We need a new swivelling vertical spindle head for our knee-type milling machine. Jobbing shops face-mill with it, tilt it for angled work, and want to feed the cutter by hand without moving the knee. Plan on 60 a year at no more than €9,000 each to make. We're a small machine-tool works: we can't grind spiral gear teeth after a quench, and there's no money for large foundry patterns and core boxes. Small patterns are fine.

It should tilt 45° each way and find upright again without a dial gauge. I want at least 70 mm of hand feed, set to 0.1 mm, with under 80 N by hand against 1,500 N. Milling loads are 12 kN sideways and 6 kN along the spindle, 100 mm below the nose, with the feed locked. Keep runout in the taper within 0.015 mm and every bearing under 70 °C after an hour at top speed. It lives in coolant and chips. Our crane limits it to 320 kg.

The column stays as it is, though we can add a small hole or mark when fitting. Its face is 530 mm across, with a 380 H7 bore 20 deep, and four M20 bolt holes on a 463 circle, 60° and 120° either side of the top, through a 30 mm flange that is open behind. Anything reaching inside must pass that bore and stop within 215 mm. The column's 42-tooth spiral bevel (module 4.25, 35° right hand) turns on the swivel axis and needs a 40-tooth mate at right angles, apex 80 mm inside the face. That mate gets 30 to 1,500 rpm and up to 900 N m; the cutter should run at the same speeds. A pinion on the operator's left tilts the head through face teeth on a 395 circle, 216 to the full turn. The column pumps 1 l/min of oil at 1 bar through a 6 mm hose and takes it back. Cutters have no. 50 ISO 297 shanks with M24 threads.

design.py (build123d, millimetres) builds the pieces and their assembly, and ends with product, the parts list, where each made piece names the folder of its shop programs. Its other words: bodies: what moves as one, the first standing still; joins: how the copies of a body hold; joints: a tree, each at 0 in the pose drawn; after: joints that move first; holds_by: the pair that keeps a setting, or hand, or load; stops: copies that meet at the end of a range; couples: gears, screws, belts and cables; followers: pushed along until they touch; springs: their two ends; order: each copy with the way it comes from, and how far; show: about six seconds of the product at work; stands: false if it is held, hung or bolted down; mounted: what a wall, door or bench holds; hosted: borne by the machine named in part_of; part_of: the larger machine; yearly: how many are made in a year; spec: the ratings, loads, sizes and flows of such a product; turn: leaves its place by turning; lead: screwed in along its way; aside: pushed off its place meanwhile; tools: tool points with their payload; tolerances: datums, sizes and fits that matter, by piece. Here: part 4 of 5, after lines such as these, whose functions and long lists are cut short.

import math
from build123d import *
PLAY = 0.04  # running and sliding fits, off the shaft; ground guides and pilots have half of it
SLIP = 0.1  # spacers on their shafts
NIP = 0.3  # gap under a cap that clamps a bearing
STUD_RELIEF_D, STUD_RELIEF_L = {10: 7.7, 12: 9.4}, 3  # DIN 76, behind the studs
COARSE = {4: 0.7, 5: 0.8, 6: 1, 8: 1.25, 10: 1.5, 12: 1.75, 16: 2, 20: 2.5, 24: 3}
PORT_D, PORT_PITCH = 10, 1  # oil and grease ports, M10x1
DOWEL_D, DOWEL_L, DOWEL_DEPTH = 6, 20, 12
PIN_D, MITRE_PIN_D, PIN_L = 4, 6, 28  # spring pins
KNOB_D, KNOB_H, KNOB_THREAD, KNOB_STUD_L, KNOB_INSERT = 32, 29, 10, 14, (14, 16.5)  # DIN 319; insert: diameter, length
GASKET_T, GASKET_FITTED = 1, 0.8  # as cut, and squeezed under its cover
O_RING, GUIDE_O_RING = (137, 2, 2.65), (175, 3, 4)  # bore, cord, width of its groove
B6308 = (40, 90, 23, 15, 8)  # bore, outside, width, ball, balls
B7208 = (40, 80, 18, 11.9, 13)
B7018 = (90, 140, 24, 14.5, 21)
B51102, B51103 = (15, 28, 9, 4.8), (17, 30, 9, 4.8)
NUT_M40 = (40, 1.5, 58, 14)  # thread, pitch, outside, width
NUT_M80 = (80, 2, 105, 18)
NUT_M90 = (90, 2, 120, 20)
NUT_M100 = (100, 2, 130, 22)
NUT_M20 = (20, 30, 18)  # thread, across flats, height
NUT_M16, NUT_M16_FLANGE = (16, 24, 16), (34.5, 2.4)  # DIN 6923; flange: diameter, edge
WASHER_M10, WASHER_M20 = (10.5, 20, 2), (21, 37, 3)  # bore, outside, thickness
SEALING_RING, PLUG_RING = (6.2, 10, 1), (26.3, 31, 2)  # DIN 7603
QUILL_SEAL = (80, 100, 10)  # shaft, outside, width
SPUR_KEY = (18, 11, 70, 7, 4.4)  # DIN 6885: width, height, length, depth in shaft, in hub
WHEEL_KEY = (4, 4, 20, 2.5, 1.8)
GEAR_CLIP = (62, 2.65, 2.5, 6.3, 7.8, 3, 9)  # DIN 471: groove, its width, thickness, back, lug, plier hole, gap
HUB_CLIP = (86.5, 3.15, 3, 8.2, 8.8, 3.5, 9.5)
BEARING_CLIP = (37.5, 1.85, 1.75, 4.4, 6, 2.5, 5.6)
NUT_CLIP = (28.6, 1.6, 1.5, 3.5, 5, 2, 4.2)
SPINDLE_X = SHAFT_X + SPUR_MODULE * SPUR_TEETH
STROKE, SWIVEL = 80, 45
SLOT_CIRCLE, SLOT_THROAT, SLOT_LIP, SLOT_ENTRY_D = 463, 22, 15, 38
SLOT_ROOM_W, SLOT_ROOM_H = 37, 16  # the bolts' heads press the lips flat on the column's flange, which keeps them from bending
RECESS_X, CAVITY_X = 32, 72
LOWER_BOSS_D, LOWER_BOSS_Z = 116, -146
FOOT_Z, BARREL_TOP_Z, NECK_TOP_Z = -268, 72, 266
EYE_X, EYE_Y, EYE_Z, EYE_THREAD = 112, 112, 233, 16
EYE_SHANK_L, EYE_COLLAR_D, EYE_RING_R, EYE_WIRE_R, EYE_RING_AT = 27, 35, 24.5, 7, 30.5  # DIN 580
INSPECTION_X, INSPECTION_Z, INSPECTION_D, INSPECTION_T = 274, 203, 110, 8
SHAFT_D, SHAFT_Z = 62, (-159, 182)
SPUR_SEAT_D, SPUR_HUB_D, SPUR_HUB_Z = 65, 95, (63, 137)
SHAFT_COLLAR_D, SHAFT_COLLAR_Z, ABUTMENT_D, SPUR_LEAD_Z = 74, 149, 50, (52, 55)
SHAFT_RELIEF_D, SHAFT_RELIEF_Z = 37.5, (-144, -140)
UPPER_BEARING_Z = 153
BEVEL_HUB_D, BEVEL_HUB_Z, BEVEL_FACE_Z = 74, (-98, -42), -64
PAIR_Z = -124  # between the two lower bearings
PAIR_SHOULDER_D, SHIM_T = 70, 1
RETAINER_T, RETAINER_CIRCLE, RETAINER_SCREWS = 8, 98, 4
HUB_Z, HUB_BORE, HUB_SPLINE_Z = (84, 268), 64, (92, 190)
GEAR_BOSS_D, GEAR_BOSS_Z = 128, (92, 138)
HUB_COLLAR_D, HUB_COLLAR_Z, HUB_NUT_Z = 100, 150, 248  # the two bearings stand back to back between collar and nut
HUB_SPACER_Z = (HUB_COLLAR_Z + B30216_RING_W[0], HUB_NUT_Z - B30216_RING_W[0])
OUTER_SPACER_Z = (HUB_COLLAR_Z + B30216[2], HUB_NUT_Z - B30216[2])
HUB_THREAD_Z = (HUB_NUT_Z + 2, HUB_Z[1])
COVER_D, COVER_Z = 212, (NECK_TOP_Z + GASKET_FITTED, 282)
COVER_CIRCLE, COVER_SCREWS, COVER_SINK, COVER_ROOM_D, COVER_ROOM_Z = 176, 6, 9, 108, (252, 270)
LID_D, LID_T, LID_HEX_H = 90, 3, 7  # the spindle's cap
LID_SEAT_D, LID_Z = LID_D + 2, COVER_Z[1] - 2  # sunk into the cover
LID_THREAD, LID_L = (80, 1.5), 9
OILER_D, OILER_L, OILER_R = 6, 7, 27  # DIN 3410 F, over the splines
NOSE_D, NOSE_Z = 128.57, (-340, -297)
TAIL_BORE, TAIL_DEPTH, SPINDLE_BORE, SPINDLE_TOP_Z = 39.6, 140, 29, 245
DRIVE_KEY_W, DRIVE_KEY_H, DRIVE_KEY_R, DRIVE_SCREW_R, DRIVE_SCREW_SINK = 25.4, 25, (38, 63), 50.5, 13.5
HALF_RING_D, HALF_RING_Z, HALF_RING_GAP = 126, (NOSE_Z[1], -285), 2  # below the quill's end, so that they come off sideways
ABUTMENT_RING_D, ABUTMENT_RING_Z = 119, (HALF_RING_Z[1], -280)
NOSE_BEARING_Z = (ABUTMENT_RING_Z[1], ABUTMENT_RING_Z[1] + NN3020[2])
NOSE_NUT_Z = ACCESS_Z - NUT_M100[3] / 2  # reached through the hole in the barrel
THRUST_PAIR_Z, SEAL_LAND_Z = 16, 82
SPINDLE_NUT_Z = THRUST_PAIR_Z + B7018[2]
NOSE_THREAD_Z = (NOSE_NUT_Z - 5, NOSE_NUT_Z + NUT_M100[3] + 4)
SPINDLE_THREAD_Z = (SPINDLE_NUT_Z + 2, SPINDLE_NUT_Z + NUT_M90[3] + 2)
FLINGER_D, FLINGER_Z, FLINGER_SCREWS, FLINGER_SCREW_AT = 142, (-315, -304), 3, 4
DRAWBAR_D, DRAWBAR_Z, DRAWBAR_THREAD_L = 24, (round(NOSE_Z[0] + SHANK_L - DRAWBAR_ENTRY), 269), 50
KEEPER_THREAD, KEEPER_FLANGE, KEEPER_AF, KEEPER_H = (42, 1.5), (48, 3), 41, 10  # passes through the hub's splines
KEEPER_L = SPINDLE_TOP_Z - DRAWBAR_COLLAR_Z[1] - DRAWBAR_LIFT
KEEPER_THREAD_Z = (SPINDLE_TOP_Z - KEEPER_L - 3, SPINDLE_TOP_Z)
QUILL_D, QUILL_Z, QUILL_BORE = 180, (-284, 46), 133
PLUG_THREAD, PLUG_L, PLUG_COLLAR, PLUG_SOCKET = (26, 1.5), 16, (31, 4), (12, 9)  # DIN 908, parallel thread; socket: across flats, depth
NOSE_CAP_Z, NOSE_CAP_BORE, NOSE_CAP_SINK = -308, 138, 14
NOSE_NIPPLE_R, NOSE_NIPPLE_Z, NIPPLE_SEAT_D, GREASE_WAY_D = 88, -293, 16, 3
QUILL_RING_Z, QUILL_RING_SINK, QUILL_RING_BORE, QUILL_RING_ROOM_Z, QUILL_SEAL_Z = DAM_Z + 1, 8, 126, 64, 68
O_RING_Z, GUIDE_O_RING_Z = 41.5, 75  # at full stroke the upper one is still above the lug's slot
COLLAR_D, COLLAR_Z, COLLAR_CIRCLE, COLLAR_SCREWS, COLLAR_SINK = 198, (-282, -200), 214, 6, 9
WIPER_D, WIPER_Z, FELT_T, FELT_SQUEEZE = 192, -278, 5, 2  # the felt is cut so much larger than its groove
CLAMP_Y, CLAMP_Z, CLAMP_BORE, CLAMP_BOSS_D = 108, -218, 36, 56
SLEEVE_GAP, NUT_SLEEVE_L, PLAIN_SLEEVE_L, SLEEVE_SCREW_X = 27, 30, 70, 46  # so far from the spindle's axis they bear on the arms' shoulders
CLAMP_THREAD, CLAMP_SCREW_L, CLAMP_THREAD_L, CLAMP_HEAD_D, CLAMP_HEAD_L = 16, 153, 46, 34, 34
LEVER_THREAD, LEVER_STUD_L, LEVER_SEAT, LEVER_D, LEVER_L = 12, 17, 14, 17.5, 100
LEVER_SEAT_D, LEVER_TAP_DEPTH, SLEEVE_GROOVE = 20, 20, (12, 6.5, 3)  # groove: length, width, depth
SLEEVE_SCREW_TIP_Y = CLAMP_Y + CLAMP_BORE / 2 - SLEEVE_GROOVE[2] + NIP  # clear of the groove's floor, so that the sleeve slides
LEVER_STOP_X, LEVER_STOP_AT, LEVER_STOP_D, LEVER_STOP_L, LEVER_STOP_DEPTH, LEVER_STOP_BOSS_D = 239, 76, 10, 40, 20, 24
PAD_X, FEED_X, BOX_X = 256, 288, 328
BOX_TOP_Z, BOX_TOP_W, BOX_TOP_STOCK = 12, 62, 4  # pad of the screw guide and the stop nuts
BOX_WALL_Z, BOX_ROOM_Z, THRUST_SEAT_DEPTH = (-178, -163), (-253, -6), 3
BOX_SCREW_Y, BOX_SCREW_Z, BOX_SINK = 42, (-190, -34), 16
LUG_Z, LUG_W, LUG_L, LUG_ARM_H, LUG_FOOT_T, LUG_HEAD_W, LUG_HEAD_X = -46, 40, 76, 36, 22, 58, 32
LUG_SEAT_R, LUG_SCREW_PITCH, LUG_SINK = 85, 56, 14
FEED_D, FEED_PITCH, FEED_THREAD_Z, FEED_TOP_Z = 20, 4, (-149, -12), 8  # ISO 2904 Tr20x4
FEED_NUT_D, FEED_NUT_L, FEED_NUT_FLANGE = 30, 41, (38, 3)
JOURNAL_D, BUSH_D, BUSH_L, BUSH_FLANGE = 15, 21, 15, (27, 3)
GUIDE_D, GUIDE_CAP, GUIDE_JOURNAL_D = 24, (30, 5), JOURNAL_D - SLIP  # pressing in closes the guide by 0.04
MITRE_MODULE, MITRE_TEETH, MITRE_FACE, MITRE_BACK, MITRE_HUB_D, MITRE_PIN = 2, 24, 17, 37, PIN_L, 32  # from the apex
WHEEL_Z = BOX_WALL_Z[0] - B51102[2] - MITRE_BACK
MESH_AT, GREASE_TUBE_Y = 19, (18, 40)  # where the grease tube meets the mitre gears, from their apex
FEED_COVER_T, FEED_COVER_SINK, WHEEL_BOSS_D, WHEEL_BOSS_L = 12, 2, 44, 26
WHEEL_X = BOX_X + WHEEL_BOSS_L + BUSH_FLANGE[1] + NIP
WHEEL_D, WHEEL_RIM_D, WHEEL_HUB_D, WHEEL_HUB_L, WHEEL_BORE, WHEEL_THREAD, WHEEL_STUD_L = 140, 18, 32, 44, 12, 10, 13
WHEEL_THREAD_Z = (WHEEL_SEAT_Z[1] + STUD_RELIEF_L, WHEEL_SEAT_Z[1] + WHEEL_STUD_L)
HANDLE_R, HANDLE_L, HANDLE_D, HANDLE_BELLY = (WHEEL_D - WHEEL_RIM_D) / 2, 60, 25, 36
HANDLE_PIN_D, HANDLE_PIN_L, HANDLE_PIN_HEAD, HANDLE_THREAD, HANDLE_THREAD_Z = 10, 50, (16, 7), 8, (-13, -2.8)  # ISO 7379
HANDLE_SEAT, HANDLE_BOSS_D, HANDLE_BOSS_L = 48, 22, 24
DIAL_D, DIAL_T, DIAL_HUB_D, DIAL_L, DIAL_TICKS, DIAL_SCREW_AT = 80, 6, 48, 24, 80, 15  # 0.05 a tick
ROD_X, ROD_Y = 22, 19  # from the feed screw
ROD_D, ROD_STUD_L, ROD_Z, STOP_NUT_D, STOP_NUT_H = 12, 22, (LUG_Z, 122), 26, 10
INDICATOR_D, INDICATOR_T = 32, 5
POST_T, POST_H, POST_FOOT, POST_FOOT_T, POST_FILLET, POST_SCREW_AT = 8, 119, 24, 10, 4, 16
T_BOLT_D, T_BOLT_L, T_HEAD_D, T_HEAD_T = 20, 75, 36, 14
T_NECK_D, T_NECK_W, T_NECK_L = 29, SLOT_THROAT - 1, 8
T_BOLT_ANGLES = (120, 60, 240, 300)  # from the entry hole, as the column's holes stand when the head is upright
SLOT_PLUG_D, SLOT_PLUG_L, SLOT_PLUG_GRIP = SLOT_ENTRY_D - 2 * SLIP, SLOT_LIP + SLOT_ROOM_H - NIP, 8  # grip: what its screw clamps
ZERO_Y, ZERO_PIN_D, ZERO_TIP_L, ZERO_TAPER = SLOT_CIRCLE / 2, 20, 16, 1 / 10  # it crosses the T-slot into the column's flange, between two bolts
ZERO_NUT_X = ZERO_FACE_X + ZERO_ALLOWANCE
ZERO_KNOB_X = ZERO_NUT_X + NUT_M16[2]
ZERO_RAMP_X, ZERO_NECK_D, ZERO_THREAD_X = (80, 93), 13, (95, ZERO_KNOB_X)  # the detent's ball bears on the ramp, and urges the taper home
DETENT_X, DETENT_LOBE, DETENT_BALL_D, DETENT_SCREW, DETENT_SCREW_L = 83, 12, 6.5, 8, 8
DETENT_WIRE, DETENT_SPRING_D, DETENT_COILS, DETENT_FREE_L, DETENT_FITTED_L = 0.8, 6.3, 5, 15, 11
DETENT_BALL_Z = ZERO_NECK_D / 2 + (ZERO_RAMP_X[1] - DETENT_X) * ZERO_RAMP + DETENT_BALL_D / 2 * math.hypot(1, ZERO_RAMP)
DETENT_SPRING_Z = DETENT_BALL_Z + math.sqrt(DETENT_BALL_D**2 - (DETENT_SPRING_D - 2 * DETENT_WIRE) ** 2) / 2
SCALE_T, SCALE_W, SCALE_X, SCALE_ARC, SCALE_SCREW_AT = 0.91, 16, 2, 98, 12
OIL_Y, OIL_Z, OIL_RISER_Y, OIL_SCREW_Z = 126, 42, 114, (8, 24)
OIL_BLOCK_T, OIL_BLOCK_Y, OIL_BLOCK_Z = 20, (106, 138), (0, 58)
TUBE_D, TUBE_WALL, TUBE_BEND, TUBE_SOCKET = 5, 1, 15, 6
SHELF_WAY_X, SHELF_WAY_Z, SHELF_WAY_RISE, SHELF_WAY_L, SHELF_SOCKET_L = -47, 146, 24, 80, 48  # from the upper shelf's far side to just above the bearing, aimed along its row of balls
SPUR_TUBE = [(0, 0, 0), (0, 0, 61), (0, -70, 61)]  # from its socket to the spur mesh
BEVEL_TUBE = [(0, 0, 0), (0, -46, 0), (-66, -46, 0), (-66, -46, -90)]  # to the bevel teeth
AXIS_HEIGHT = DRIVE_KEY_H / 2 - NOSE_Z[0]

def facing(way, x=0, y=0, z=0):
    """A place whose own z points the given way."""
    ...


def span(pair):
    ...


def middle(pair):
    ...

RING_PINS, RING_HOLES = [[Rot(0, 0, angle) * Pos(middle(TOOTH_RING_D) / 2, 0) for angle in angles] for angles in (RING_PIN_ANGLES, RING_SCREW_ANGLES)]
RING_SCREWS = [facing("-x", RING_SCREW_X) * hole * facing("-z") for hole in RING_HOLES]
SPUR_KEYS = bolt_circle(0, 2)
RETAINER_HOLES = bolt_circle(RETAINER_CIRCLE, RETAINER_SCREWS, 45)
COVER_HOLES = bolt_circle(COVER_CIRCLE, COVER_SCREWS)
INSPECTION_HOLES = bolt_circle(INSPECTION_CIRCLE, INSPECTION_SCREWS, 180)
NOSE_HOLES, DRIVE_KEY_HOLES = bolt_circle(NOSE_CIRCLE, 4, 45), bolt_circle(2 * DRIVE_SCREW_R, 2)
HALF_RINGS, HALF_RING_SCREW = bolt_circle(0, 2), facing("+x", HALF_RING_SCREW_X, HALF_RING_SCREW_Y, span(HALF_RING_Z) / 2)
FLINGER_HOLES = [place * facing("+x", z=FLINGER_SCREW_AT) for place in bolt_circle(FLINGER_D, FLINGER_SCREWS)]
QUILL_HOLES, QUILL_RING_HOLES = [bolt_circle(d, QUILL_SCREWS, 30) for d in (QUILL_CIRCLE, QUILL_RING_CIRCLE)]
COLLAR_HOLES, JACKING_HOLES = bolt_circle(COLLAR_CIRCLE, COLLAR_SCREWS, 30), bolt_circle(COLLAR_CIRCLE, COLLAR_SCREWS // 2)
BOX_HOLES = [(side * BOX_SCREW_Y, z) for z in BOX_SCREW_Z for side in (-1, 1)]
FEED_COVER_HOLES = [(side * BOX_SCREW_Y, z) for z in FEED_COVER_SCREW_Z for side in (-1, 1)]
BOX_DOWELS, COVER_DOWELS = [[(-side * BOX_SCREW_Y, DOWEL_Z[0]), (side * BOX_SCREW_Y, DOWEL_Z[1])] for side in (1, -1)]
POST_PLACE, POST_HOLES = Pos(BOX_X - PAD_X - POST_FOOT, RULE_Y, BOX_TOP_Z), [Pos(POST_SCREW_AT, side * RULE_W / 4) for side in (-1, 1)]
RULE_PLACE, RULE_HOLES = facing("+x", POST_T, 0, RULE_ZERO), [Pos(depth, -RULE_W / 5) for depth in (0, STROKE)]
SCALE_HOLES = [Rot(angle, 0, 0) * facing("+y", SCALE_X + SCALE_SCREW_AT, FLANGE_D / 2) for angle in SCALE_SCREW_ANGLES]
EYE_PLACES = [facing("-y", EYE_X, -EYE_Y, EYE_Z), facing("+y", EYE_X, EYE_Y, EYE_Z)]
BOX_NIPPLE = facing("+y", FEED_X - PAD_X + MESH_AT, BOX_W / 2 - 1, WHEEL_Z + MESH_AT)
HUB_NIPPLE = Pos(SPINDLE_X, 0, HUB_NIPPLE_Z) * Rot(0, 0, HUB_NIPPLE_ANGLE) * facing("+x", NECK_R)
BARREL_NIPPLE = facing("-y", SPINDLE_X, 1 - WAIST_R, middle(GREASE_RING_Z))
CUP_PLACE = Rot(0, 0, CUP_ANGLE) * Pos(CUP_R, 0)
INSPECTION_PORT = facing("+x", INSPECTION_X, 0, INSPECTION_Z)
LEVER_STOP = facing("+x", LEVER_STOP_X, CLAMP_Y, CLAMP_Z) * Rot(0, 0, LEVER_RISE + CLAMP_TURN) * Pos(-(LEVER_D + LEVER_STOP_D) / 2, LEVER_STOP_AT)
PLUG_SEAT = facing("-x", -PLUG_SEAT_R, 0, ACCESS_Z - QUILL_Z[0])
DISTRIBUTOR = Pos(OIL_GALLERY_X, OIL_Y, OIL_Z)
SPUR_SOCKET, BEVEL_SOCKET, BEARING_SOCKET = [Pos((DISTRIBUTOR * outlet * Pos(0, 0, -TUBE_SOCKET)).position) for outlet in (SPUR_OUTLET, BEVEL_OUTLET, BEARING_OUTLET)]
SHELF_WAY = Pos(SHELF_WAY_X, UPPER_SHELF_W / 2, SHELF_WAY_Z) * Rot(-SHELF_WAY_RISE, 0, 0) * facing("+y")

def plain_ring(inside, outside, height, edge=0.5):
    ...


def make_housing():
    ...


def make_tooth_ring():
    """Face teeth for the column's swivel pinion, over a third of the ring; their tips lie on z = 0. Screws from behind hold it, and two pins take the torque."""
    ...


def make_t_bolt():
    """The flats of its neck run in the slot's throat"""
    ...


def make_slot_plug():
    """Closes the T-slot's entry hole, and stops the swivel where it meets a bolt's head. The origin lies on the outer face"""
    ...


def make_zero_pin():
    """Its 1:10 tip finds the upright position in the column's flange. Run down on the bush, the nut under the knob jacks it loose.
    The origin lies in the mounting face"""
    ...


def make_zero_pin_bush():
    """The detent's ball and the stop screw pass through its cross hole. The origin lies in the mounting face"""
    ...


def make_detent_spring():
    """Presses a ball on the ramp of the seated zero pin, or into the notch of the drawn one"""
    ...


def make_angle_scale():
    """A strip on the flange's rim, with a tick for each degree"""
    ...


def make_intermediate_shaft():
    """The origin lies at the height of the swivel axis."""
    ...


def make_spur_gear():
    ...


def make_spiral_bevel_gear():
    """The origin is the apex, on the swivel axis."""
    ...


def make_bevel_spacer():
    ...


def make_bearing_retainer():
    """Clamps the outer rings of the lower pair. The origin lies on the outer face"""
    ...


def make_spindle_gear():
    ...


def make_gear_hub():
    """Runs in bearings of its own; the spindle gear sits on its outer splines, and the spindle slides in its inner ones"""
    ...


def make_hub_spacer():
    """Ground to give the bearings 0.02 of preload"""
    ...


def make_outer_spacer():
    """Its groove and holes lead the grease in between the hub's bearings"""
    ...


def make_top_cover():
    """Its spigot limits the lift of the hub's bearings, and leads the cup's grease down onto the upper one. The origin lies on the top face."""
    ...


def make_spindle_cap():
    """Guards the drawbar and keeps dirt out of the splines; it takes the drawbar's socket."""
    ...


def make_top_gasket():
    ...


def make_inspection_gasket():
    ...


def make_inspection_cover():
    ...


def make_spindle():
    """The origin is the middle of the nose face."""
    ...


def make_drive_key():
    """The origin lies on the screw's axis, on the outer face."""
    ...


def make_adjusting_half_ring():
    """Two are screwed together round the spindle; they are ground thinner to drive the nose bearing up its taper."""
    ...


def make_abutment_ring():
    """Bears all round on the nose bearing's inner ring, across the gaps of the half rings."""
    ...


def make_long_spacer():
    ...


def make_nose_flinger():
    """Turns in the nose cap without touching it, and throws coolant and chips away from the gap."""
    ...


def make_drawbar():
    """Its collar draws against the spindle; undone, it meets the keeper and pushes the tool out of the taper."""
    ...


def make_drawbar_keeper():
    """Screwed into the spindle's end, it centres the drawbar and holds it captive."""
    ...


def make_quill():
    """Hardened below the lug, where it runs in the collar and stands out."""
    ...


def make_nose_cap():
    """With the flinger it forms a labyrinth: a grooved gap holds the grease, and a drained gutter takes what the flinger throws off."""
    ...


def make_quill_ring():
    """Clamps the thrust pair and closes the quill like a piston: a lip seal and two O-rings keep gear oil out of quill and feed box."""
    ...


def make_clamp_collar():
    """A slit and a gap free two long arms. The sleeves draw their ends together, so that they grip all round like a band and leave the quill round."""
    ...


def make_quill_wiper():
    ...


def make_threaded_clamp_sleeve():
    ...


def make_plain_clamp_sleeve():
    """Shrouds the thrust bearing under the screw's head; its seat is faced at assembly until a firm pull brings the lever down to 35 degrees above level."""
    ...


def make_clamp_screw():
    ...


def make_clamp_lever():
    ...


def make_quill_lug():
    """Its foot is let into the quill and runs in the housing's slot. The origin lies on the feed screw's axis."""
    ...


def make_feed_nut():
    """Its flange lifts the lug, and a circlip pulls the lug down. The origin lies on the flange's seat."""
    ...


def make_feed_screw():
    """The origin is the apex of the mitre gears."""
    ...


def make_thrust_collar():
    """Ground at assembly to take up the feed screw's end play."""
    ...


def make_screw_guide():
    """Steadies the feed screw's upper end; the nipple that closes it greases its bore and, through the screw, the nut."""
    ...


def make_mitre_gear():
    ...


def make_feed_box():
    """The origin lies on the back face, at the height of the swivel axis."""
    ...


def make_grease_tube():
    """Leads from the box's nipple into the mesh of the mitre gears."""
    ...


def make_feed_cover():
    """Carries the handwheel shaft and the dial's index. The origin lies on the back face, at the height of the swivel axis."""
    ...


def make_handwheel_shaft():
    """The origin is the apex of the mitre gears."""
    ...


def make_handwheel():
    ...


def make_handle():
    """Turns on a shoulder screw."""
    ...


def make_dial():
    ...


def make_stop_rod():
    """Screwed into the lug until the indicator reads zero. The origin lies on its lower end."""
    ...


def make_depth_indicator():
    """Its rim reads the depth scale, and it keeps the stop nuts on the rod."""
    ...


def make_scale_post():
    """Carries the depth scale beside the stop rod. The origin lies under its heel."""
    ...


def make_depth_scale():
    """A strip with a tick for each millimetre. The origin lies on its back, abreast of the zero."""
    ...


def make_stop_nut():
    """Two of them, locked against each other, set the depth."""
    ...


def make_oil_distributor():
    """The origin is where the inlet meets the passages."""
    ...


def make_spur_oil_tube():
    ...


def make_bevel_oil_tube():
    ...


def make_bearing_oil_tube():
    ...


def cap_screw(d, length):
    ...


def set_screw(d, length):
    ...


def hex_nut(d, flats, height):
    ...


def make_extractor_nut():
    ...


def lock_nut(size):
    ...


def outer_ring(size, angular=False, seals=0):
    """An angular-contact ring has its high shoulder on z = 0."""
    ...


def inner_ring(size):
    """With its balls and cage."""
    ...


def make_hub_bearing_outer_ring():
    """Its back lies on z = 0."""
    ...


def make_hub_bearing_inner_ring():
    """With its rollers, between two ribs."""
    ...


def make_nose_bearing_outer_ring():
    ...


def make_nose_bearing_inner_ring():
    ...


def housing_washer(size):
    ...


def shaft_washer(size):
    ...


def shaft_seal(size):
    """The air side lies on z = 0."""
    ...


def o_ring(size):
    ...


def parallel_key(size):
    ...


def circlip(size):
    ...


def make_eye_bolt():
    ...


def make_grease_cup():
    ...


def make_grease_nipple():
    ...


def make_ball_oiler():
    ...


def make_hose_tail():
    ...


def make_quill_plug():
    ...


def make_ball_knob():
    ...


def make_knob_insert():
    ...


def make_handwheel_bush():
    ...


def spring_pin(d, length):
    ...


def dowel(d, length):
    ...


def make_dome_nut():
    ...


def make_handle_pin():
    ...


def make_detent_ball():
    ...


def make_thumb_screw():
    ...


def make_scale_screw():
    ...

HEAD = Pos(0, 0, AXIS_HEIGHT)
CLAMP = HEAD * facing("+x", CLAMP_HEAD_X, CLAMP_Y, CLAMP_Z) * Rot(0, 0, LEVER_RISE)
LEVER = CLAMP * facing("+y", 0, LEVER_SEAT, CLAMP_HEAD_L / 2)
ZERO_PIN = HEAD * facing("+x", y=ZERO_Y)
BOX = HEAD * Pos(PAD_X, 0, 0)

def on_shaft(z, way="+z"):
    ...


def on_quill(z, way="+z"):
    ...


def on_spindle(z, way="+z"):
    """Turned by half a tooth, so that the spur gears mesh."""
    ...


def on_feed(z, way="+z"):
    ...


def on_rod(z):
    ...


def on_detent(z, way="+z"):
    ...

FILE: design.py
def on_wheel(x, way="+z"):
    """Its own z runs toward the operator; turned by half a tooth, so that the mitre gears mesh."""
    return HEAD * facing("+x", x, 0, WHEEL_Z) * Rot(0, 0, 180 / MITRE_TEETH) * facing(way)


def on_handle(x):
    return on_wheel(WHEEL_X + HANDLE_SEAT + x) * Pos(HANDLE_R, 0)


def on_port(x):
    return HEAD * INSPECTION_PORT * Pos(0, 0, x)


def in_slot(x):
    return [HEAD * Rot(angle, 0, 0) * facing("-x", x, 0, SLOT_CIRCLE / 2) for angle in T_BOLT_ANGLES]


def several(piece, places, base=Location()):
    return [base * place * piece for place in places]


if __name__ == "__main__":
    m6x20, m8x20 = cap_screw(6, 20), cap_screw(8, 20)
    lower_pair = [on_shaft(PAIR_Z), on_shaft(PAIR_Z, "-z")]
    thrust_pair = [on_spindle(THRUST_PAIR_Z, "-z"), on_spindle(THRUST_PAIR_Z)]
    hub_bearings = [on_spindle(OUTER_SPACER_Z[0], "-z"), on_spindle(OUTER_SPACER_Z[1])]
    feed_bearings = [on_feed(BOX_WALL_Z[1]), on_feed(BOX_WALL_Z[0], "-z")]
    grease_points = [on_quill(NOSE_NIPPLE_Z) * facing("+x", NOSE_NIPPLE_R), HEAD * BARREL_NIPPLE, HEAD * HUB_NIPPLE, BOX * BOX_NIPPLE, on_feed(BOX_TOP_Z + GUIDE_CAP[1])]
    knobs = [LEVER * Pos(0, 0, LEVER_L), ZERO_PIN * Pos(0, 0, ZERO_KNOB_X)]
    assembly = Compound(children=[
        HEAD * make_housing(),  # Housing-1
        HEAD * facing("-x", NIP) * make_tooth_ring(),  # Tooth ring-1
        *several(spring_pin(PIN_D, PIN_L), RING_PINS, HEAD * facing("-x", NIP + PIN_L / 2)),  # Ring pin
        *several(cap_screw(4, 35), RING_SCREWS, HEAD),  # Tooth ring screw
        *several(make_t_bolt(), in_slot(SLOT_LIP)),  # T-bolt
        *several(plain_ring(*WASHER_M20, 0), in_slot(0)),  # T-bolt washer
        *several(hex_nut(*NUT_M20), in_slot(-WASHER_M20[2])),  # T-bolt nut
        HEAD * facing("-x", NIP, 0, SLOT_CIRCLE / 2) * make_slot_plug(),  # Slot plug-1
        HEAD * facing("-x", SLOT_LIP + SLOT_ROOM_H - SLOT_PLUG_GRIP, 0, SLOT_CIRCLE / 2) * m8x20,  # Slot plug screw-1
        ZERO_PIN * Rot(0, 0, -90) * make_zero_pin(),  # Zero pin-1
        ZERO_PIN * make_zero_pin_bush(),  # Zero pin bush-1
        ZERO_PIN * Pos(0, 0, ZERO_NUT_X) * make_extractor_nut(),  # Extractor nut-1
        on_detent(SLEEVE_GROOVE[2] - ZERO_PIN_D / 2 - NIP - 16, "-z") * set_screw(6, 16),  # Zero pin screw-1
        on_detent(DETENT_BALL_Z) * make_detent_ball(),  # Detent ball-1
        on_detent(DETENT_SPRING_Z) * make_detent_spring(),  # Detent spring-1
        on_detent(DETENT_SPRING_Z + DETENT_FITTED_L + DETENT_SCREW_L) * set_screw(DETENT_SCREW, DETENT_SCREW_L),  # Detent screw-1
        HEAD * facing("+x", SCALE_X) * Rot(0, 0, 90) * make_angle_scale(),  # Angle scale-1
        *several(make_scale_screw(), [hole * Pos(0, 0, SCALE_T) for hole in SCALE_HOLES], HEAD),  # Scale screw
        *several(make_eye_bolt(), [place * Rot(0, 0, 90) for place in EYE_PLACES], HEAD),  # Eye bolt

        on_shaft(0) * make_intermediate_shaft(),  # Intermediate shaft-1
        on_shaft(SPUR_HUB_Z[0]) * make_spur_gear(),  # Spur gear-1
        *several(parallel_key(SPUR_KEY), [side * facing("+x", SPUR_SEAT_D / 2 - SPUR_KEY[3]) for side in SPUR_KEYS], on_shaft(middle(SPUR_HUB_Z))),  # Spur gear key
        on_shaft(SPUR_HUB_Z[0], "-z") * circlip(GEAR_CLIP),  # Gear circlip-1
        on_shaft(0) * make_spiral_bevel_gear(),  # Spiral bevel gear-1
        on_shaft(BEVEL_HUB_Z[0], "-z") * make_bevel_spacer(),  # Bevel spacer-1
        on_shaft(PAIR_Z + B7208[2]) * plain_ring(B7208[0] + SLIP, ABUTMENT_D, SHIM_T, 0),  # Bevel shim-1
        *several(outer_ring(B7208, angular=True), lower_pair),  # Lower bearing outer ring
        *several(inner_ring(B7208), lower_pair),  # Lower bearing inner ring
        on_shaft(PAIR_Z - B7208[2], "-z") * lock_nut(NUT_M40),  # Shaft lock nut-1
        on_shaft(LOWER_BOSS_Z - RETAINER_T) * make_bearing_retainer(),  # Bearing retainer-1
        *several(m8x20, RETAINER_HOLES, on_shaft(LOWER_BOSS_Z - RETAINER_T, "-z")),  # Retainer screw
        on_shaft(UPPER_BEARING_Z) * outer_ring(B6308),  # Upper bearing outer ring-1
        on_shaft(UPPER_BEARING_Z) * inner_ring(B6308),  # Upper bearing inner ring-1
        on_shaft(UPPER_BEARING_Z + B6308[2]) * circlip(BEARING_CLIP),  # Bearing circlip-1

        on_spindle(GEAR_BOSS_Z[0]) * make_spindle_gear(),  # Spindle gear-1
        on_spindle(HUB_Z[0]) * make_gear_hub(),  # Gear hub-1
        on_spindle(GEAR_BOSS_Z[0], "-z") * circlip(HUB_CLIP),  # Hub circlip-1
        on_spindle(HUB_SPACER_Z[0]) * make_hub_spacer(),  # Hub spacer-1
        on_quill(OUTER_SPACER_Z[0]) * make_outer_spacer(),  # Outer spacer-1
        *several(make_hub_bearing_outer_ring(), hub_bearings),  # Hub bearing outer ring
        *several(make_hub_bearing_inner_ring(), hub_bearings),  # Hub bearing inner ring
        on_spindle(HUB_NUT_Z) * lock_nut(NUT_M80),  # Hub lock nut-1
        on_quill(NECK_TOP_Z) * make_top_gasket(),  # Top gasket-1
        on_quill(COVER_Z[1]) * make_top_cover(),  # Top cover-1
        on_quill(LID_Z) * make_spindle_cap(),  # Spindle cap-1
        on_quill(LID_Z + LID_T) * Pos(OILER_R, 0) * make_ball_oiler(),  # Ball oiler-1
        *several(m8x20, COVER_HOLES, on_quill(COVER_Z[1] - COVER_SINK)),  # Top cover screw
        on_quill(COVER_Z[1]) * CUP_PLACE * make_grease_cup(),  # Grease cup-1
        on_port(0) * make_inspection_gasket(),  # Inspection gasket-1
        on_port(GASKET_FITTED + INSPECTION_T) * make_inspection_cover(),  # Inspection cover-1
        *several(m6x20, INSPECTION_HOLES, on_port(GASKET_FITTED + INSPECTION_T)),  # Inspection screw

        on_spindle(NOSE_Z[0]) * make_spindle(),  # Spindle-1
        *several(make_drive_key(), DRIVE_KEY_HOLES, on_spindle(NOSE_Z[0] - DRIVE_KEY_H / 2, "-z")),  # Drive key
        *several(cap_screw(12, 25), DRIVE_KEY_HOLES, on_spindle(NOSE_Z[0] - DRIVE_KEY_H / 2 + DRIVE_SCREW_SINK, "-z")),  # Drive key screw
        *several(make_adjusting_half_ring(), HALF_RINGS, on_spindle(HALF_RING_Z[0])),  # Adjusting half ring
        *several(cap_screw(4, 12), [half * HALF_RING_SCREW for half in HALF_RINGS], on_spindle(HALF_RING_Z[0])),  # Half ring screw
        on_spindle(ABUTMENT_RING_Z[0]) * make_abutment_ring(),  # Abutment ring-1
        on_spindle(NOSE_BEARING_Z[0]) * make_nose_bearing_outer_ring(),  # Nose bearing outer ring-1
        on_spindle(NOSE_BEARING_Z[0]) * make_nose_bearing_inner_ring(),  # Nose bearing inner ring-1
        on_spindle(NOSE_BEARING_Z[1]) * make_long_spacer(),  # Long spacer-1
        on_quill(NOSE_NUT_Z) * Rot(0, 0, 180) * lock_nut(NUT_M100),  # Nose lock nut-1
        *several(outer_ring(B7018, angular=True, seals=2), thrust_pair),  # Spindle bearing outer ring
        *several(inner_ring(B7018), thrust_pair),  # Spindle bearing inner ring
        on_spindle(SPINDLE_NUT_Z) * lock_nut(NUT_M90),  # Spindle lock nut-1
        on_spindle(DRAWBAR_Z[0]) * make_drawbar(),  # Drawbar-1
        on_spindle(SPINDLE_TOP_Z) * make_drawbar_keeper(),  # Drawbar keeper-1

        on_quill(QUILL_Z[0]) * make_quill(),  # Quill-1
        on_quill(QUILL_Z[0]) * PLUG_SEAT * plain_ring(*PLUG_RING, 0),  # Plug sealing ring-1
        on_quill(QUILL_Z[0]) * PLUG_SEAT * Pos(0, 0, PLUG_RING[2]) * make_quill_plug(),  # Quill plug-1
        on_quill(NOSE_CAP_Z) * make_nose_cap(),  # Nose cap-1
        on_spindle(FLINGER_Z[0]) * make_nose_flinger(),  # Nose flinger-1
        *several(set_screw(4, 6), [hole * Pos(0, 0, 6 - (FLINGER_D - NOSE_D) / 2) for hole in FLINGER_HOLES], on_spindle(FLINGER_Z[0])),  # Flinger screw
        *several(m6x20, QUILL_HOLES, on_quill(NOSE_CAP_Z + NOSE_CAP_SINK, "-z")),  # Nose cap screw
        on_quill(QUILL_RING_Z) * make_quill_ring(),  # Quill ring-1
        on_quill(QUILL_SEAL_Z) * shaft_seal(QUILL_SEAL),  # Quill seal-1
        on_quill(O_RING_Z + O_RING[2] / 2) * o_ring(O_RING),  # Quill O-ring-1
        on_quill(GUIDE_O_RING_Z + GUIDE_O_RING[2] / 2) * o_ring(GUIDE_O_RING),  # Guide O-ring-1
        *several(plain_ring(*SEALING_RING, 0), QUILL_RING_HOLES, on_quill(QUILL_RING_Z - QUILL_RING_SINK)),  # Sealing ring
        *several(cap_screw(6, 40), QUILL_RING_HOLES, on_quill(QUILL_RING_Z - QUILL_RING_SINK + SEALING_RING[2])),  # Quill ring screw
        *several(make_grease_nipple(), grease_points),  # Grease nipple

        on_quill(COLLAR_Z[0]) * make_clamp_collar(),  # Clamp collar-1
        on_quill(WIPER_Z) * make_quill_wiper(),  # Quill wiper-1
        *several(m8x20, COLLAR_HOLES, on_quill(COLLAR_Z[0] + COLLAR_SINK, "-z")),  # Collar screw
        HEAD * facing("-x", SPINDLE_X, CLAMP_Y, CLAMP_Z) * make_threaded_clamp_sleeve(),  # Threaded clamp sleeve-1
        HEAD * facing("+x", SPINDLE_X, CLAMP_Y, CLAMP_Z) * make_plain_clamp_sleeve(),  # Plain clamp sleeve-1
        *several(set_screw(6, 12), [facing("+y", SPINDLE_X + side * SLEEVE_SCREW_X, SLEEVE_SCREW_TIP_Y + 12, CLAMP_Z) for side in (-1, 1)], HEAD),  # Sleeve set screw
        CLAMP * Pos(0, 0, -B51103[2]) * housing_washer(B51103),  # Clamp bearing housing washer-1
        CLAMP * Pos(0, 0, -B51103[2]) * shaft_washer(B51103),  # Clamp bearing shaft washer-1
        CLAMP * make_clamp_screw(),  # Clamp screw-1
        LEVER * make_clamp_lever(),  # Clamp lever-1
        HEAD * LEVER_STOP * Pos(0, 0, LEVER_STOP_L / 2 - LEVER_STOP_DEPTH) * spring_pin(LEVER_STOP_D, LEVER_STOP_L),  # Lever stop pin-1
        *several(make_ball_knob(), knobs),  # Ball knob
        *several(make_knob_insert(), knobs),  # Knob insert

        on_feed(LUG_Z) * make_quill_lug(),  # Quill lug-1
        *several(m8x20, [facing("+x", LUG_SEAT_R + LUG_FOOT_T - LUG_SINK, 0, side * LUG_SCREW_PITCH / 2) for side in (-1, 1)], on_quill(LUG_Z)),  # Lug screw
        on_feed(LUG_Z - LUG_ARM_H / 2) * make_feed_nut(),  # Feed nut-1
        on_feed(LUG_Z + LUG_ARM_H / 2) * circlip(NUT_CLIP),  # Nut circlip-1
        on_feed(LUG_Z) * facing("+x", FEED_NUT_D / 2 + 16) * set_screw(6, 16),  # Nut set screw-1
        BOX * make_feed_box(),  # Feed box-1
        HEAD * facing("+y", FEED_X + MESH_AT, GREASE_TUBE_Y[0], WHEEL_Z + MESH_AT) * make_grease_tube(),  # Grease tube-1
        *several(cap_screw(8, 70), [facing("+x", BOX_X - BOX_SINK, y, z) for y, z in BOX_HOLES], HEAD),  # Feed box screw
        *several(dowel(DOWEL_D, DOWEL_L), [facing("+x", x - DOWEL_L / 2, y, z) for x, dowels in ((PAD_X, BOX_DOWELS), (BOX_X, COVER_DOWELS)) for y, z in dowels], HEAD),  # Dowel
        on_feed(BOX_WALL_Z[0]) * plain_ring(JOURNAL_D, BUSH_D, BUSH_L, 0.4),  # Feed screw bush-1
        *several(housing_washer(B51102), feed_bearings),  # Thrust bearing housing washer
        *several(shaft_washer(B51102), feed_bearings),  # Thrust bearing shaft washer
        on_feed(FEED_THREAD_Z[0], "-z") * make_thrust_collar(),  # Thrust collar-1
        on_feed(WHEEL_Z) * make_feed_screw(),  # Feed screw-1
        on_feed(BOX_TOP_Z) * make_screw_guide(),  # Screw guide-1
        *several(make_mitre_gear(), [on_feed(WHEEL_Z, "-z"), on_wheel(FEED_X, "-z")]),  # Mitre gear
        *several(spring_pin(MITRE_PIN_D, PIN_L), [on_feed(WHEEL_Z + MITRE_PIN, "+x"), on_wheel(FEED_X + MITRE_PIN, "+x")]),  # Spring pin
        HEAD * Pos(BOX_X, 0, 0) * make_feed_cover(),  # Feed cover-1
        *several(m6x20, [facing("+x", BOX_X + FEED_COVER_T - FEED_COVER_SINK, y, z) for y, z in FEED_COVER_HOLES], HEAD),  # Feed cover screw
        *several(make_handwheel_bush(), [on_wheel(BOX_X, "-z"), on_wheel(BOX_X + WHEEL_BOSS_L)]),  # Handwheel bush
        on_wheel(FEED_X) * make_handwheel_shaft(),  # Handwheel shaft-1
        on_wheel(WHEEL_X + WHEEL_HUB_L / 2) * facing("+x", WHEEL_BORE / 2 - WHEEL_KEY[3]) * parallel_key(WHEEL_KEY),  # Handwheel key-1
        on_wheel(WHEEL_X) * make_handwheel(),  # Handwheel-1
        on_handle(0) * make_handle_pin(),  # Handle pin-1
        on_handle(NIP / 2) * make_handle(),  # Handle-1
        on_wheel(WHEEL_X) * make_dial(),  # Dial-1
        on_wheel(WHEEL_X + DIAL_SCREW_AT) * facing("+x", (WHEEL_HUB_D - PLAY) / 2 + 10) * make_thumb_screw(),  # Dial thumb screw-1
        on_wheel(WHEEL_X + WHEEL_HUB_L) * plain_ring(*WASHER_M10, 0),  # Handwheel washer-1
        on_wheel(WHEEL_X + WHEEL_HUB_L + WASHER_M10[2]) * make_dome_nut(),  # Handwheel nut-1
        on_rod(ROD_Z[0]) * make_stop_rod(),  # Stop rod-1
        *several(make_stop_nut(), [on_rod(BOX_TOP_Z + STROKE + k * STOP_NUT_H) for k in range(2)]),  # Stop nut
        on_rod(ROD_Z[1]) * make_depth_indicator(),  # Depth indicator-1
        on_rod(ROD_Z[1] + INDICATOR_T) * cap_screw(4, 12),  # Indicator screw-1
        BOX * POST_PLACE * make_scale_post(),  # Scale post-1
        *several(cap_screw(4, 16), POST_HOLES, BOX * POST_PLACE * Pos(0, 0, POST_FOOT_T)),  # Post screw
        BOX * POST_PLACE * RULE_PLACE * make_depth_scale(),  # Depth scale-1
        *several(make_scale_screw(), RULE_HOLES, BOX * POST_PLACE * RULE_PLACE * Pos(0, 0, SCALE_T)),  # Depth scale screw

        HEAD * DISTRIBUTOR * make_oil_distributor(),  # Oil distributor-1
        *several(cap_screw(6, 30), [facing("-x", RECESS_X - OIL_BLOCK_T, OIL_Y, z) for z in OIL_SCREW_Z], HEAD),  # Distributor screw
        HEAD * facing("-x", RECESS_X - OIL_BLOCK_T, OIL_Y, OIL_Z) * make_hose_tail(),  # Hose tail-1
        HEAD * SPUR_SOCKET * make_spur_oil_tube(),  # Spur oil tube-1
        HEAD * BEVEL_SOCKET * make_bevel_oil_tube(),  # Bevel oil tube-1
        HEAD * BEARING_SOCKET * make_bearing_oil_tube(),  # Bearing oil tube-1
    ])


# ---- Product

def copies(*names, n=1):
    return [f"{name}-{k}" for name in names for k in range(1, n + 1)]


def point(x, y, z):
    return [x, y, z + AXIS_HEIGHT]


def thread(male, d, z0, z1, pitch=None, place=Location()):
    start, end = [tuple((place * Pos(0, 0, z)).position) for z in (z0, z1)]
    return {"male": male, "d": d, "pitch": pitch or COARSE[d], "from": start, "to": end}


def nut_seat(nut, heights, zero):
    return thread(True, nut[0], heights[0] - zero, heights[1] - zero, nut[1])


def plug(size, length):
    return thread(True, size[0], -length, -2.5 * size[1], size[1])


def made(name, material, finish, *threads, **more):
    folder = name.lower().replace(" ", "_").replace("-", "_")
    return {name: {"folder": folder, "material": material, "finish": finish, **({"threads": threads} if threads else {}), **more}}


def bought(name, what, material, finish, grams, *threads, **more):
    return {name: {"bought": what, "material": material, "finish": finish, "grams": grams, **({"threads": threads} if threads else {}), **more}}


def standard(what, *names):
    return {name: {"bought": what} for name in names}


def bearing(name, what, outer_grams, inner_grams):
    return bought(f"{name} outer ring", what, BEARING_STEEL, GROUND, outer_grams) | bought(f"{name} inner ring", what, BEARING_STEEL, GROUND, inner_grams)


def precision_nut(name, size, grams):
    d, pitch, outside, width = size
    return bought(name, f"precision lock nut M{d} x {pitch}, {outside} x {width}, radial screws", ALLOY, BLACK, grams, thread(False, d, 0, width, pitch))


def drawing(datums, *features):
    return {"general": "ISO 2768-mK", "datums": datums, "features": features}


def fit(d, z, size, position, ra, x=0):
    """An upright bore or seat, by a point on its axis."""
    return {"at": (x, 0, z), "d": d, "size": size, "position": position, "ra": ra}


def journal(d, z, size, position, ra=0.4):
    """A round about the piece's own axis, by a point on its skin."""
    return {"at": (0, d / 2, z), "size": size, "position": position, "ra": ra}


def rings(name, k=1):
    return [f"{name} outer ring-{k}", f"{name} inner ring-{k}"]


def put(what, way=None, travel=0):
    return {"put": [what] if isinstance(what, str) else what, **({"from": way, "travel": travel} if way else {})}


def group(name, *steps):
    return {"group": name, "steps": steps}


IRON, DUCTILE, BRONZE, C45, ALLOY = "cast iron", "ductile iron", "bronze CuSn12", "steel C45", "alloy steel 42CrMo4"
BEARING_STEEL, CASE_STEEL, NITRIDING_STEEL, TOOL_STEEL = "bearing steel 100Cr6", "case-hardening steel 16MnCr5", "nitriding steel 31CrMoV9", "tool steel O1"
GREY, RED, GROUND, BRIGHT, BLACK = "#9c978a paint", "#d5381c paint", "ground steel", "steel", "blackened steel"
KNOB = "ball knob with brass insert 32 mm, M10, black"
ABOVE, BELOW, FRONT, BACK, FAR, NEAR = [0, 0, 1], [0, 0, -1], [1, 0, 0], [-1, 0, 0], [0, 1, 0], [0, -1, 0]
LEVER_WAY = tuple(LEVER.z_axis.direction)
HALF_RING_WAY = tuple(on_spindle(0).x_axis.direction)
WHEEL_KEY_WAY = tuple(on_wheel(0).x_axis.direction)
OIL_INLET = point(RECESS_X - OIL_BLOCK_T - 22, OIL_Y, OIL_Z)  # in the hose tail
OIL_JETS = [SPUR_SOCKET * Pos(SPUR_TUBE[-1]), BEVEL_SOCKET * Pos(BEVEL_TUBE[-1]), SHELF_WAY * Pos(0, 0, TUBE_SOCKET - SHELF_WAY_L)]
WHEEL_TURNS = 360 * STROKE / FEED_PITCH
HONED = [0, 0.012]  # the quill, and the bores that are honed to it: 0.01 to 0.03 of play
TORQUE_NM, CUTTING_N, THRUST_N, CUTTER_KG = 900, 12000, 6000, 30

# The head has no motor and no electrics: the column's bevel gear drives it, and the column's pump oils both meshes and the intermediate shaft's upper bearing.
# The oil runs down through that bearing, and back over the lower shelf and through the shaft's lower bearings.
# The cup greases the hub's upper bearing, and a nipple feeds between the two; the oiler in the cap drips into the sliding splines.
# Nipples serve the nose bearing, the quill, the mitre gears and, with the quill up, the feed nut. The spindle's matched thrust pair is sealed, and greased for life.
# The stop rod, clamp lever, knobs, handle pin, drawbar keeper and set screws, and the screws of drive keys and half rings, go in with thread lock.
# Before it is fitted, the spiral bevel gear is lapped in mesh with the column's, washed, and marked as its pair.
# The quill is warmed to take the nose bearing's outer ring. The collar's screws are tightened once the quill has centred it. The drawbar takes 100 N m.
# The T-bolts' nuts take 400 N m, 100 kN each: on oily faces they hold 9.3 kN m, against 7.2 from the rated cut with the quill out and a tool of 100.
product = {
    "name": "Vertical milling spindle head",
    "yearly": 60,
    "part_of": "knee-type milling machine",
    "stands": False,
    "mounted": copies("T-bolt", n=4),  # on the column they stand 60 and 120 degrees either side of the top, with its flange under their washers
    "pieces": {
        **made("Housing", IRON, GREY, inside=RED),
        **made("Tooth ring", C45, BRIGHT),
        **made("T-bolt", ALLOY, BLACK, thread(True, T_BOLT_D, T_NECK_L + 5, T_BOLT_L)),
        **made("Slot plug", C45, BLACK),
        **made("Zero pin", TOOL_STEEL, GROUND, thread(True, NUT_M16[0], *ZERO_THREAD_X), thread(True, KNOB_THREAD, ZERO_KNOB_X + STUD_RELIEF_L, ZERO_KNOB_X + KNOB_STUD_L)),
        **made("Zero pin bush", TOOL_STEEL, GROUND),
        **made("Detent spring", "spring steel", BRIGHT),
        **made("Angle scale", "stainless steel 304", "stainless steel"),
        **made("Intermediate shaft", ALLOY, BRIGHT, thread(True, NUT_M40[0], SHAFT_Z[0], SHAFT_RELIEF_Z[0], NUT_M40[1])),
        **made("Spur gear", ALLOY, BRIGHT),
        **made("Spiral bevel gear", NITRIDING_STEEL, BRIGHT),
        **made("Bevel spacer", C45, GROUND),
        **made("Bearing retainer", C45, BLACK),
        **made("Spindle gear", ALLOY, BRIGHT),
        **made("Gear hub", ALLOY, GROUND, nut_seat(NUT_M80, HUB_THREAD_Z, HUB_Z[0])),
        **made("Outer spacer", C45, GROUND),
        **made("Hub spacer", C45, GROUND),
        **made("Top cover", IRON, GREY, thread(False, LID_THREAD[0], COVER_ROOM_Z[1] - COVER_Z[1], LID_Z - COVER_Z[1], LID_THREAD[1])),
        **made("Spindle cap", C45, BLACK, plug(LID_THREAD, LID_L)),
        **made("Top gasket", "rubber NBR", "black rubber"),
        **made("Inspection cover", IRON, GREY),
        **made("Inspection gasket", "rubber NBR", "black rubber"),
        **made("Spindle", ALLOY, GROUND, nut_seat(NUT_M100, NOSE_THREAD_Z, NOSE_Z[0]), nut_seat(NUT_M90, SPINDLE_THREAD_Z, NOSE_Z[0]),
               thread(False, KEEPER_THREAD[0], *[z - NOSE_Z[0] for z in KEEPER_THREAD_Z], KEEPER_THREAD[1])),
        **made("Drive key", CASE_STEEL, BLACK),
        **made("Adjusting half ring", C45, GROUND),
        **made("Abutment ring", C45, GROUND),
        **made("Long spacer", C45, GROUND),
        **made("Nose flinger", C45, BLACK),
        **made("Drawbar", ALLOY, BLACK, thread(True, DRAWBAR_D, 0, DRAWBAR_THREAD_L)),
        **made("Drawbar keeper", ALLOY, BLACK, plug(KEEPER_THREAD, KEEPER_L)),
        **made("Quill", C45, GROUND),
        **made("Nose cap", C45, BLACK),
        **made("Quill ring", C45, BLACK),
        **made("Clamp collar", DUCTILE, BLACK),
        **made("Quill wiper", "felt", "grey felt"),
        **made("Threaded clamp sleeve", C45, BLACK, thread(False, CLAMP_THREAD, SLEEVE_GAP, SLEEVE_GAP + NUT_SLEEVE_L)),
        **made("Plain clamp sleeve", C45, BLACK),
        **made("Clamp screw", C45, BLACK, thread(True, CLAMP_THREAD, -CLAMP_SCREW_L, CLAMP_THREAD_L - CLAMP_SCREW_L),
               thread(False, LEVER_THREAD, 0, -LEVER_TAP_DEPTH, place=facing("+y", 0, LEVER_SEAT, CLAMP_HEAD_L / 2))),
        **made("Clamp lever", C45, BLACK, thread(True, LEVER_THREAD, -LEVER_STUD_L, -STUD_RELIEF_L),
               thread(True, KNOB_THREAD, LEVER_L + STUD_RELIEF_L, LEVER_L + KNOB_STUD_L)),
        **made("Quill lug", DUCTILE, "cast iron", thread(False, ROD_D, -LUG_ARM_H / 2, LUG_ARM_H / 2, place=Pos(ROD_X, ROD_Y))),
        **made("Feed nut", BRONZE, "bronze"),
        **made("Feed screw", C45, BRIGHT),
        **made("Thrust collar", C45, GROUND),
        **made("Screw guide", BRONZE, "bronze"),
        **made("Mitre gear", C45, BRIGHT),
        **made("Feed box", IRON, GREY),
        **made("Grease tube", "copper", "copper"),
        **made("Feed cover", IRON, GREY),
        **made("Handwheel shaft", C45, BRIGHT, thread(True, WHEEL_THREAD, *WHEEL_THREAD_Z)),
        **made("Handwheel", IRON, "black paint"),
        **made("Handle", C45, "chrome"),
        **made("Dial", C45, "chrome"),
        **made("Stop rod", ALLOY, BLACK, thread(True, ROD_D, 0, ROD_STUD_L), thread(True, ROD_D, BOX_ROOM_Z[1] - ROD_Z[0], span(ROD_Z))),
        **made("Stop nut", C45, BLACK, thread(False, ROD_D, 0, STOP_NUT_H)),
        **made("Depth indicator", C45, BLACK),
        **made("Scale post", C45, BLACK),
        **made("Depth scale", "stainless steel 304", "stainless steel"),
        **made("Oil distributor", "brass C360", "brass"),
        **made("Spur oil tube", "copper", "copper"),
        **made("Bevel oil tube", "copper", "copper"),
        **made("Bearing oil tube", "copper", "copper"),

        **bearing("Upper bearing", "deep groove ball bearing 6308, 40 x 90 x 23, open", 330, 300),
        **bearing("Lower bearing", "angular contact bearing 7208, 40 x 80 x 18, 40 deg", 170, 200),
        **bearing("Hub bearing", "taper roller bearing 30216, 80 x 140 x 28.25", 528, 1072),
        **bearing("Spindle bearing", "angular contact bearing 7018, 90 x 140 x 24, 15 deg, P4, sealed (2RZ)", 518, 632),
        **bearing("Nose bearing", "cylindrical roller bearing NN3020 K, 100 x 150 x 37, 151 kN, bore 1:12", 924, 1276),
        **bought("Thrust bearing housing washer", "single-direction thrust ball bearing 15 x 28 x 9", BEARING_STEEL, GROUND, 9),
        **bought("Thrust bearing shaft washer", "single-direction thrust ball bearing 15 x 28 x 9", BEARING_STEEL, GROUND, 15),
        **bought("Clamp bearing housing washer", "single-direction thrust ball bearing 17 x 30 x 9", BEARING_STEEL, GROUND, 10),
        **bought("Clamp bearing shaft washer", "single-direction thrust ball bearing 17 x 30 x 9", BEARING_STEEL, GROUND, 16),
        **precision_nut("Shaft lock nut", NUT_M40, 140),
        **precision_nut("Hub lock nut", NUT_M80, 483),
        **precision_nut("Spindle lock nut", NUT_M90, 731),
        **precision_nut("Nose lock nut", NUT_M100, 880),
        **bought("Quill seal", "rotary shaft seal 80 x 100 x 10, type A, nbr", "rubber", "black rubber", 62),
        **bought("Sealing ring", "flat sealing ring DIN 7603 6 x 10 x 1, copper, for M6", "copper", "copper", 0.4),
        **bought("Plug sealing ring", "flat sealing ring DIN 7603 26 x 31 x 2, copper, for M26", "copper", "copper", 3.8),
        **bought("Spur gear key", "parallel key DIN6885 A 18 x 11 x 70, steel C45", C45, BRIGHT, 103),
        **bought("Handwheel key", "parallel key DIN6885 A 4 x 4 x 20, steel C45", C45, BRIGHT, 2.4),
        **bought("Gear circlip", "shaft circlip DIN 471 65 x 2.5, groove 62 x 2.65", "spring steel", BLACK, 20, flexible=True),
        **bought("Hub circlip", "shaft circlip DIN 471 90 x 3, groove 86.5 x 3.15", "spring steel", BLACK, 43, flexible=True),
        **bought("Bearing circlip", "shaft circlip DIN 471 40 x 1.75, groove 37.5 x 1.85", "spring steel", BRIGHT, 6, flexible=True),
        **bought("Nut circlip", "shaft circlip DIN 471 30 x 1.5, groove 28.6 x 1.6", "spring steel", BLACK, 3.2, flexible=True),
        **bought("Bevel shim", "shim ring 40 x 50 x 1, steel, DIN 988", "steel DC01", BRIGHT, 5.5),
        **bought("Eye bolt", "eye bolt DIN580 M16, 700 kg, steel C15E", "forged steel C15E", BRIGHT, 273, thread(True, EYE_THREAD, -EYE_SHANK_L, 0)),
        **bought("Grease cup", "screw-down grease cup DIN 3411, M10x1", "mild steel S235", "zinc steel", 25, thread(True, PORT_D, -8, 0, PORT_PITCH)),
        **bought("Grease nipple", "grease nipple M10x1, DIN 71412 A, straight", "zinc steel", "zinc steel", 6, thread(True, PORT_D, -5.5, 0, PORT_PITCH)),
        **bought("Ball oiler", "press-in ball oiler DIN 3410 F, 6 x 7, brass", "brass", "brass", 1.2),
        **bought("Hose tail", "hose barb fitting M10x1, hose 6 mm, straight, brass", "brass", "brass", 13, thread(True, PORT_D, -7, 0, PORT_PITCH)),
        **bought("Quill plug", "screw plug DIN908 M26x1.5, steel, hexagon socket 12", "mild steel S235", BLACK, 76, plug(PLUG_THREAD, PLUG_L)),
        **bought("Extractor nut", "flange nut M16, smooth, class 8, zinc plated, DIN 6923", "zinc steel", "zinc steel", 52, thread(False, NUT_M16[0], 0, NUT_M16[2])),
        **bought("Ball knob", KNOB, "phenolic plastic", "polished black plastic", 20),
        **bought("Knob insert", KNOB, "brass", "brass", 9.6, thread(False, KNOB_THREAD, 0, KNOB_STUD_L + 1)),
        **bought("Feed screw bush", "sintered bronze bush 15 x 21 x 15", "sintered bronze", "bronze", 17),
        **bought("Handwheel bush", "flanged sintered bush 15 x 21 x 15, flange 27 x 3", "sintered bronze", "bronze", 21),
        **bought("Spring pin", "slotted spring pin ISO 8752 6 x 28, heavy duty, 26.04 kN", "spring steel", BLACK, 3.7),
        **bought("Ring pin", "slotted spring pin ISO 8752 4 x 28, heavy duty, 11.24 kN", "spring steel", BLACK, 1.6),
        **bought("Lever stop pin", "slotted spring pin ISO 8752 10 x 40, heavy duty, 70.16 kN", "spring steel", BLACK, 15),
        **bought("Dial thumb screw", "knurled thumb screw M4 x 10, with collar, head 16 x 9.5", "mild steel S235", BLACK, 9, thread(True, 4, -10, 0)),
        **bought("Handle pin", "shoulder screw 10 x 50, M8, ISO 7379, 12.9", "alloy steel 12.9", BLACK, 45, thread(True, HANDLE_THREAD, *HANDLE_THREAD_Z)),
        **standard("BALL 6.5", "Detent ball"),
        **standard("ISO4026 M8x8", "Detent screw"),
        **standard("ISO4762 M4x12", "Half ring screw", "Indicator screw"),
        **standard("ISO4762 M4x16", "Post screw"),
        **standard("ISO4762 M4x35", "Tooth ring screw"),
        **standard("ISO4762 M6x20", "Inspection screw", "Nose cap screw", "Feed cover screw"),
        **standard("ISO4762 M6x30", "Distributor screw"),
        **standard("ISO4762 M6x40", "Quill ring screw"),
        **standard("ISO4762 M8x20", "Retainer screw", "Top cover screw", "Collar screw", "Lug screw", "Slot plug screw"),
        **standard("ISO4762 M8x70", "Feed box screw"),
        **standard("ISO4762 M12x25", "Drive key screw"),
        **standard("ISO7380 M4x8", "Scale screw", "Depth scale screw"),
        **standard("ISO4026 M4x6", "Flinger screw"),
        **standard("ISO4026 M6x12", "Sleeve set screw"),
        **standard("ISO4026 M6x16", "Nut set screw", "Zero pin screw"),
        **standard("ISO2338 6x20", "Dowel"),
        **standard(f"ORING {O_RING[0]}x{O_RING[1]}", "Quill O-ring"),
        **standard(f"ORING {GUIDE_O_RING[0]}x{GUIDE_O_RING[1]}", "Guide O-ring"),
        **standard("ISO4032 M20", "T-bolt nut"),
